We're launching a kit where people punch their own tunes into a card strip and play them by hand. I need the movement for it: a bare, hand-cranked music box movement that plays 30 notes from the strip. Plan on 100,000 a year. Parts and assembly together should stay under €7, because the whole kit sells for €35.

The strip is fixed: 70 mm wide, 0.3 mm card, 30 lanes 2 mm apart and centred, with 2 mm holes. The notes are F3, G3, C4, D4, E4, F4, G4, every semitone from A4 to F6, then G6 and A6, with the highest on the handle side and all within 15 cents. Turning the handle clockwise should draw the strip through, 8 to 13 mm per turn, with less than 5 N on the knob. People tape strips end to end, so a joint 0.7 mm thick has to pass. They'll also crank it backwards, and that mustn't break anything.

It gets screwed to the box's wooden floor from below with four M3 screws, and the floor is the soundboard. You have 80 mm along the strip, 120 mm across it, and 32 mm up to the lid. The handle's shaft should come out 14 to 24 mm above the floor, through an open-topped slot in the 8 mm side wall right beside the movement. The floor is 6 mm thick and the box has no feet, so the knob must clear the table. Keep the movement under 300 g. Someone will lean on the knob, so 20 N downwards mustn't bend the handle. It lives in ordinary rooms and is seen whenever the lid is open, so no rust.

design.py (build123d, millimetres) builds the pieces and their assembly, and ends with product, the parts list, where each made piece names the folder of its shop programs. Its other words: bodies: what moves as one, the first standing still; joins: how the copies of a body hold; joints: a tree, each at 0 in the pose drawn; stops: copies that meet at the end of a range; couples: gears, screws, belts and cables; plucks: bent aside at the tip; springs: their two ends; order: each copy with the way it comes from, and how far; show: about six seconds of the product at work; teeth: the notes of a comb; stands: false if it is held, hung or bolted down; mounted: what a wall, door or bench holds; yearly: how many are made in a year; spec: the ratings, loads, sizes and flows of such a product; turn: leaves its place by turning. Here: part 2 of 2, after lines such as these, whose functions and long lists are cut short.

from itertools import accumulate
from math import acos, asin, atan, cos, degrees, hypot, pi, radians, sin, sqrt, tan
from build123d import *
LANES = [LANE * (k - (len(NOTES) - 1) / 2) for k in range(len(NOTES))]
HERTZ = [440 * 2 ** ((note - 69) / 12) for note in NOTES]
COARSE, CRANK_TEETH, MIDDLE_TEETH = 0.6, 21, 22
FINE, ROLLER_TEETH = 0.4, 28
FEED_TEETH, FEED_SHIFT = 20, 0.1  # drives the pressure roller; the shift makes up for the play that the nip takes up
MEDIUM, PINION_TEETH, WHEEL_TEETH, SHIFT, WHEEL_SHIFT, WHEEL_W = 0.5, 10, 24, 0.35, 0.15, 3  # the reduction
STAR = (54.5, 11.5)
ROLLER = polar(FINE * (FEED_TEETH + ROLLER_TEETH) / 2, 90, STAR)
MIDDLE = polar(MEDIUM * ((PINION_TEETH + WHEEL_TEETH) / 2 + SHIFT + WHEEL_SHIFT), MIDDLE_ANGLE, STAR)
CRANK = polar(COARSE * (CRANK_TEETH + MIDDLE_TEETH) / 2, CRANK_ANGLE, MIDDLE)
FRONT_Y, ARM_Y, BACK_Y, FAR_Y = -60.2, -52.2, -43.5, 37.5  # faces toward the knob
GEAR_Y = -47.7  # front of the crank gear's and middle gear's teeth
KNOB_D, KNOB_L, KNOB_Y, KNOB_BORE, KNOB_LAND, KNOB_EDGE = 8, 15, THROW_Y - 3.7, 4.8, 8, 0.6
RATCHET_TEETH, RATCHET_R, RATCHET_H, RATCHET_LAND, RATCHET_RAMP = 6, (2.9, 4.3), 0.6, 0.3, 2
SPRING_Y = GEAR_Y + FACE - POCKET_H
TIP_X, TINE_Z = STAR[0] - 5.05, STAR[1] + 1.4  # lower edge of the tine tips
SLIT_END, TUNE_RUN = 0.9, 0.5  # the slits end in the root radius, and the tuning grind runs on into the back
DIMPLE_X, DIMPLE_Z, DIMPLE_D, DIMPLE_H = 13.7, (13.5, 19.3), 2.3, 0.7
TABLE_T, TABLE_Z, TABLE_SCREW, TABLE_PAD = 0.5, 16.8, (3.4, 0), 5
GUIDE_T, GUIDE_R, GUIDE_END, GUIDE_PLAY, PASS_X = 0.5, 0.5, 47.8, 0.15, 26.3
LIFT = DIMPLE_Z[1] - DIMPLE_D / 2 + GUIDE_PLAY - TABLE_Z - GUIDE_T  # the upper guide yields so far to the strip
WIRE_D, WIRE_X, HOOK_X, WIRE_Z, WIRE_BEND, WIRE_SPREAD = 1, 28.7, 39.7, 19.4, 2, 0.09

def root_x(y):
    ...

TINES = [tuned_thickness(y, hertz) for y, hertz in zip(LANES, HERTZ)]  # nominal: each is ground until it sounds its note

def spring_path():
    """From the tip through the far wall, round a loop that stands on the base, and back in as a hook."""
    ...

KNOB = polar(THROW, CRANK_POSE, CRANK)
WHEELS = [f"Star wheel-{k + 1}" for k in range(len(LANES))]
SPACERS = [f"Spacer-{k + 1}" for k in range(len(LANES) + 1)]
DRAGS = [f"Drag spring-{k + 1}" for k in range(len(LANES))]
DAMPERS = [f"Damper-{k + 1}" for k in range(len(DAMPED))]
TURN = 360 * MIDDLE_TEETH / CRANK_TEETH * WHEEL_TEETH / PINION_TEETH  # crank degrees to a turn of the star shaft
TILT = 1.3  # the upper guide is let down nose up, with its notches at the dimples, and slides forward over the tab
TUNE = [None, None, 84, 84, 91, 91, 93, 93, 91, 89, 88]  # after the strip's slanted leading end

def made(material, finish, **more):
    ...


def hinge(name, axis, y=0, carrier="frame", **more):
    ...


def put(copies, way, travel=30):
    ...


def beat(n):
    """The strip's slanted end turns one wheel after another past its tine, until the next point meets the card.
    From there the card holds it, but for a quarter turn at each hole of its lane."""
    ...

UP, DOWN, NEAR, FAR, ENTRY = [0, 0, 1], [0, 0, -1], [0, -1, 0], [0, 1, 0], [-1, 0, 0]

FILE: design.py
MADE = {
    "Base": made("zinc", "zinc"),
    "Drive bracket": made("steel DC01", "nickel"),
    "Far bracket": made("steel DC01", "nickel"),
    "Guide frame": made("steel DC01", "nickel"),
    "Strip table": made("steel DC01", "nickel"),
    "Upper guide": made("stainless steel 430", "stainless steel"),
    "Guide spring": made("stainless spring steel 301", "stainless steel", flexible=True),
    "Comb": made("stainless steel 420", "stainless steel"),
    "Damper": made("PET", "clear", flexible=True),
    "Crank": made("bolt steel 23MnB4", "nickel", set=True),
    "Crank hub": made("acetal (POM)", "white plastic"),
    "Ratchet spring": made("stainless steel 304", "stainless steel"),
    "Crank gear": made("PA6", "white plastic"),
    "Knob": made("brass C360", "nickel"),
    "Middle gear": made("acetal (POM)", "white plastic"),
    "Pinion shaft": made("cold-heading steel C10C", "nickel"),
    "Star shaft": made("free-cutting steel 11SMnPb30", "nickel"),
    "Star gear": made("acetal (POM)", "white plastic"),
    "Spacer": made("acetal (POM)", "#cfcfcc plastic"),
    "Collar": made("brass C360", "nickel"),
    "Star wheel": made("stainless steel 420", "stainless steel"),
    "Drag spring": made("stainless spring steel 301", "stainless steel", flexible=True),
    "Pressure shaft": made("free-cutting steel 11SMnPb30", "nickel"),
    "Pressure roller": made("TPU", "translucent white plastic"),
    "Roller gear": made("PA6", "white plastic"),
}
product = {
    "name": "Hand-cranked 30-note paper-strip music movement",
    "yearly": 100000,
    "pieces": {**{name: {"folder": name.lower().replace(" ", "_"), **piece} for name, piece in MADE.items()},
               "Clip": {"bought": "DIN6799 1.9", "finish": "stainless steel"},
               "Washer": {"bought": "plain washer ISO 7089, size 1.6", "finish": "nickel", "material": "mild steel S235"},
               # All screws have a thread-locking patch
               "Screw": {"bought": "ISO7045 M2.5x5", "finish": "nickel"},
               "Comb screw": {"bought": "ISO7045 M3x10", "finish": "nickel"}},
    "bodies": {"frame": ["Base-1"], "guide": ["Upper guide-1"], "knob": ["Knob-1"],
               "crank": ["Crank-1", "Crank hub-1", "Clip-1", "Washer-1"], "gear": ["Crank gear-1"],
               "middle": ["Middle gear-1", "Pinion shaft-1"],
               "star": ["Star shaft-1", "Star gear-1", "Collar-1", *SPACERS, *DRAGS],
               "roller": ["Pressure shaft-1", "Pressure roller-1", "Roller gear-1"],
               **{f"wheel {k + 1}": [wheel] for k, wheel in enumerate(WHEELS)}},
    "joins": [["Crank hub-1", "Crank-1", "press"], ["Star gear-1", "Star shaft-1", "press"],  # on knurls
              *[[copy, "Star shaft-1", "press"] for copy in (*SPACERS, "Collar-1")],
              ["Middle gear-1", "Pinion shaft-1", "press"], ["Roller gear-1", "Pressure shaft-1", "press"],  # keyed on hexagons
              ["Pressure roller-1", "Pressure shaft-1", "overmould"], ["Clip-1", "Crank-1", "snap"], ["Washer-1", "Crank-1", "stake"],
              *[[damper, "Comb-1", "glue"] for damper in DAMPERS],
              ["Guide spring-1", "Guide frame-1", "clamp"]],  # its legs are sprung into two holes
    "joints": [hinge("crank", CRANK, BACK_Y), hinge("knob", KNOB, KNOB_Y, "crank"), hinge("middle", MIDDLE, BACK_Y),
               hinge("star", STAR), hinge("roller", ROLLER),
               hinge("gear", CRANK, GEAR_Y, type="turn-slide", range={"slide": [0, RATCHET_H]}),
               # The upper guide floats on the card and may tilt as well
               {"name": "lift", "type": "slide", "on": "frame", "moves": "guide", "at": [WIRE_X, 0, TABLE_Z], "axis": UP, "range": [0, LIFT]},
               *[hinge(f"wheel {k + 1}", STAR, y, "star", holds_by=[DRAGS[k], WHEELS[k]]) for k, y in enumerate(LANES)]],
    "stops": [{"joint": "lift", "at": 0, "between": ["Upper guide-1", "Strip table-1"]},
              {"joint": "lift", "at": LIFT, "between": ["Upper guide-1", "Guide frame-1"]}],
    "springs": [{"copy": "Ratchet spring-1", "from": ["frame", [CRANK[0], BACK_Y, CRANK[1]]], "to": ["gear", [CRANK[0], SPRING_Y, CRANK[1]]]},
                {"copy": "Guide spring-1", "from": ["frame", spring_path()[-1]], "to": ["guide", spring_path()[0]]}],
    # The saw teeth drive forward only: backward the gear slides up them against its spring and stands still
    "couples": [{"follows": "gear.turn", "drive": "crank", "ratio": 1, "between": ["Crank gear-1", "Crank hub-1"]},
                {"follows": "middle", "drive": "gear.turn", "ratio": -CRANK_TEETH / MIDDLE_TEETH, "between": ["Middle gear-1", "Crank gear-1"]},
                {"follows": "star", "drive": "middle", "ratio": -PINION_TEETH / WHEEL_TEETH, "between": ["Star gear-1", "Pinion shaft-1"]},
                {"follows": "roller", "drive": "star", "ratio": -FEED_TEETH / ROLLER_TEETH, "between": ["Roller gear-1", "Star gear-1"]}],
    "plucks": [*[["Comb-1", wheel] for wheel in WHEELS], *[[damper, wheel] for damper, wheel in zip(DAMPERS, WHEELS[-len(DAMPERS):])]],
    "teeth": [{"note_hz": round(hertz, 1), "root": [root_x(y) + SLIT_END, y, TINE_Z + t / 2], "tip": [TIP_X, y, TINE_Z + t / 2]}
              for y, hertz, t in zip(LANES, HERTZ, TINES)],
    "order": [
        {"group": "star roller", "steps": [  # each spacer goes down to the gauge's stop for its lane
            {"put": ["Star shaft-1"]}, put("Star gear-1", NEAR), put(SPACERS[0], FAR, 75),
            *[put(copy, FAR, 75) for lane in zip(WHEELS, DRAGS, SPACERS[1:]) for copy in lane], put("Collar-1", FAR)]},
        {"group": "pressure roller", "steps": [
            {"put": ["Pressure shaft-1"]}, put("Pressure roller-1", FAR, 75),  # moulded in place
            put("Roller gear-1", NEAR)]},
        {"group": "freewheel", "steps": [{"put": ["Crank hub-1"]}, put("Crank gear-1", FAR), put("Ratchet spring-1", FAR)]},
        {"group": "handle", "steps": [{"put": ["Crank-1"]}, put("Knob-1", NEAR), put("Washer-1", NEAR)]},
        {"group": "crank unit", "steps": [
            {"put": ["Drive bracket-1"]}, put("Middle gear-1", UP), put("Pinion shaft-1", FAR), put("@freewheel", ENTRY),
            put("@handle", NEAR), put("Clip-1", ENTRY)]},
        {"group": "damped comb", "steps": [{"put": ["Comb-1"]}, put(DAMPERS, DOWN)]},
        {"group": "cage", "steps": [
            {"put": ["@star roller"]}, put("@pressure roller", UP), put("@crank unit", NEAR), put("Far bracket-1", FAR)]},
        {"put": ["Base-1"]}, put("@cage", UP), put(["Screw-1", "Screw-2", "Screw-3"], UP),
        put("Guide frame-1", UP), put(["Screw-4", "Screw-5"], UP),
        {"put": ["@damped comb"], "path": [[0, 0, 0.5], [-3, 0, 0], [0, 0, 0.1], [-50, 0, 0]]}, put(["Comb screw-1", "Comb screw-2"], UP),
        {"put": ["Strip table-1"], "path": [[0, 0, 1.35], [-50, 0, 0]]}, put("Screw-6", UP),
        {"put": ["Upper guide-1"], "turn": {"at": [-20, 0, TABLE_Z], "axis": FAR, "angle": -TILT},
         "path": [[0, 0, 0.1], [DIMPLE_X - PASS_X, 0, (DIMPLE_X - PASS_X) * tan(radians(TILT))], [0, 0, 30]]},
        put("Guide spring-1", FAR, 45)],
    "show": [beat(n) for n in range(len(TUNE))],
    "stands": False, "mounted": ["Base-1"],  # screwed to a soundboard, over whose edge the knob swings
    "spec": {"mates": [["Base-1", "M3"]],
             "loads": [{"joint": "crank", "newtons": 5},
                       {"on": "Knob-1", "newtons": 20, "way": [0, 0, -1], "at": [KNOB[0], KNOB_Y - KNOB_L / 2, KNOB[1]]}],
             "work": [{"drive": "crank", "by": "finger", "out": "star", "travel": 360 * 360 / TURN, "newtons": 100}]},
}
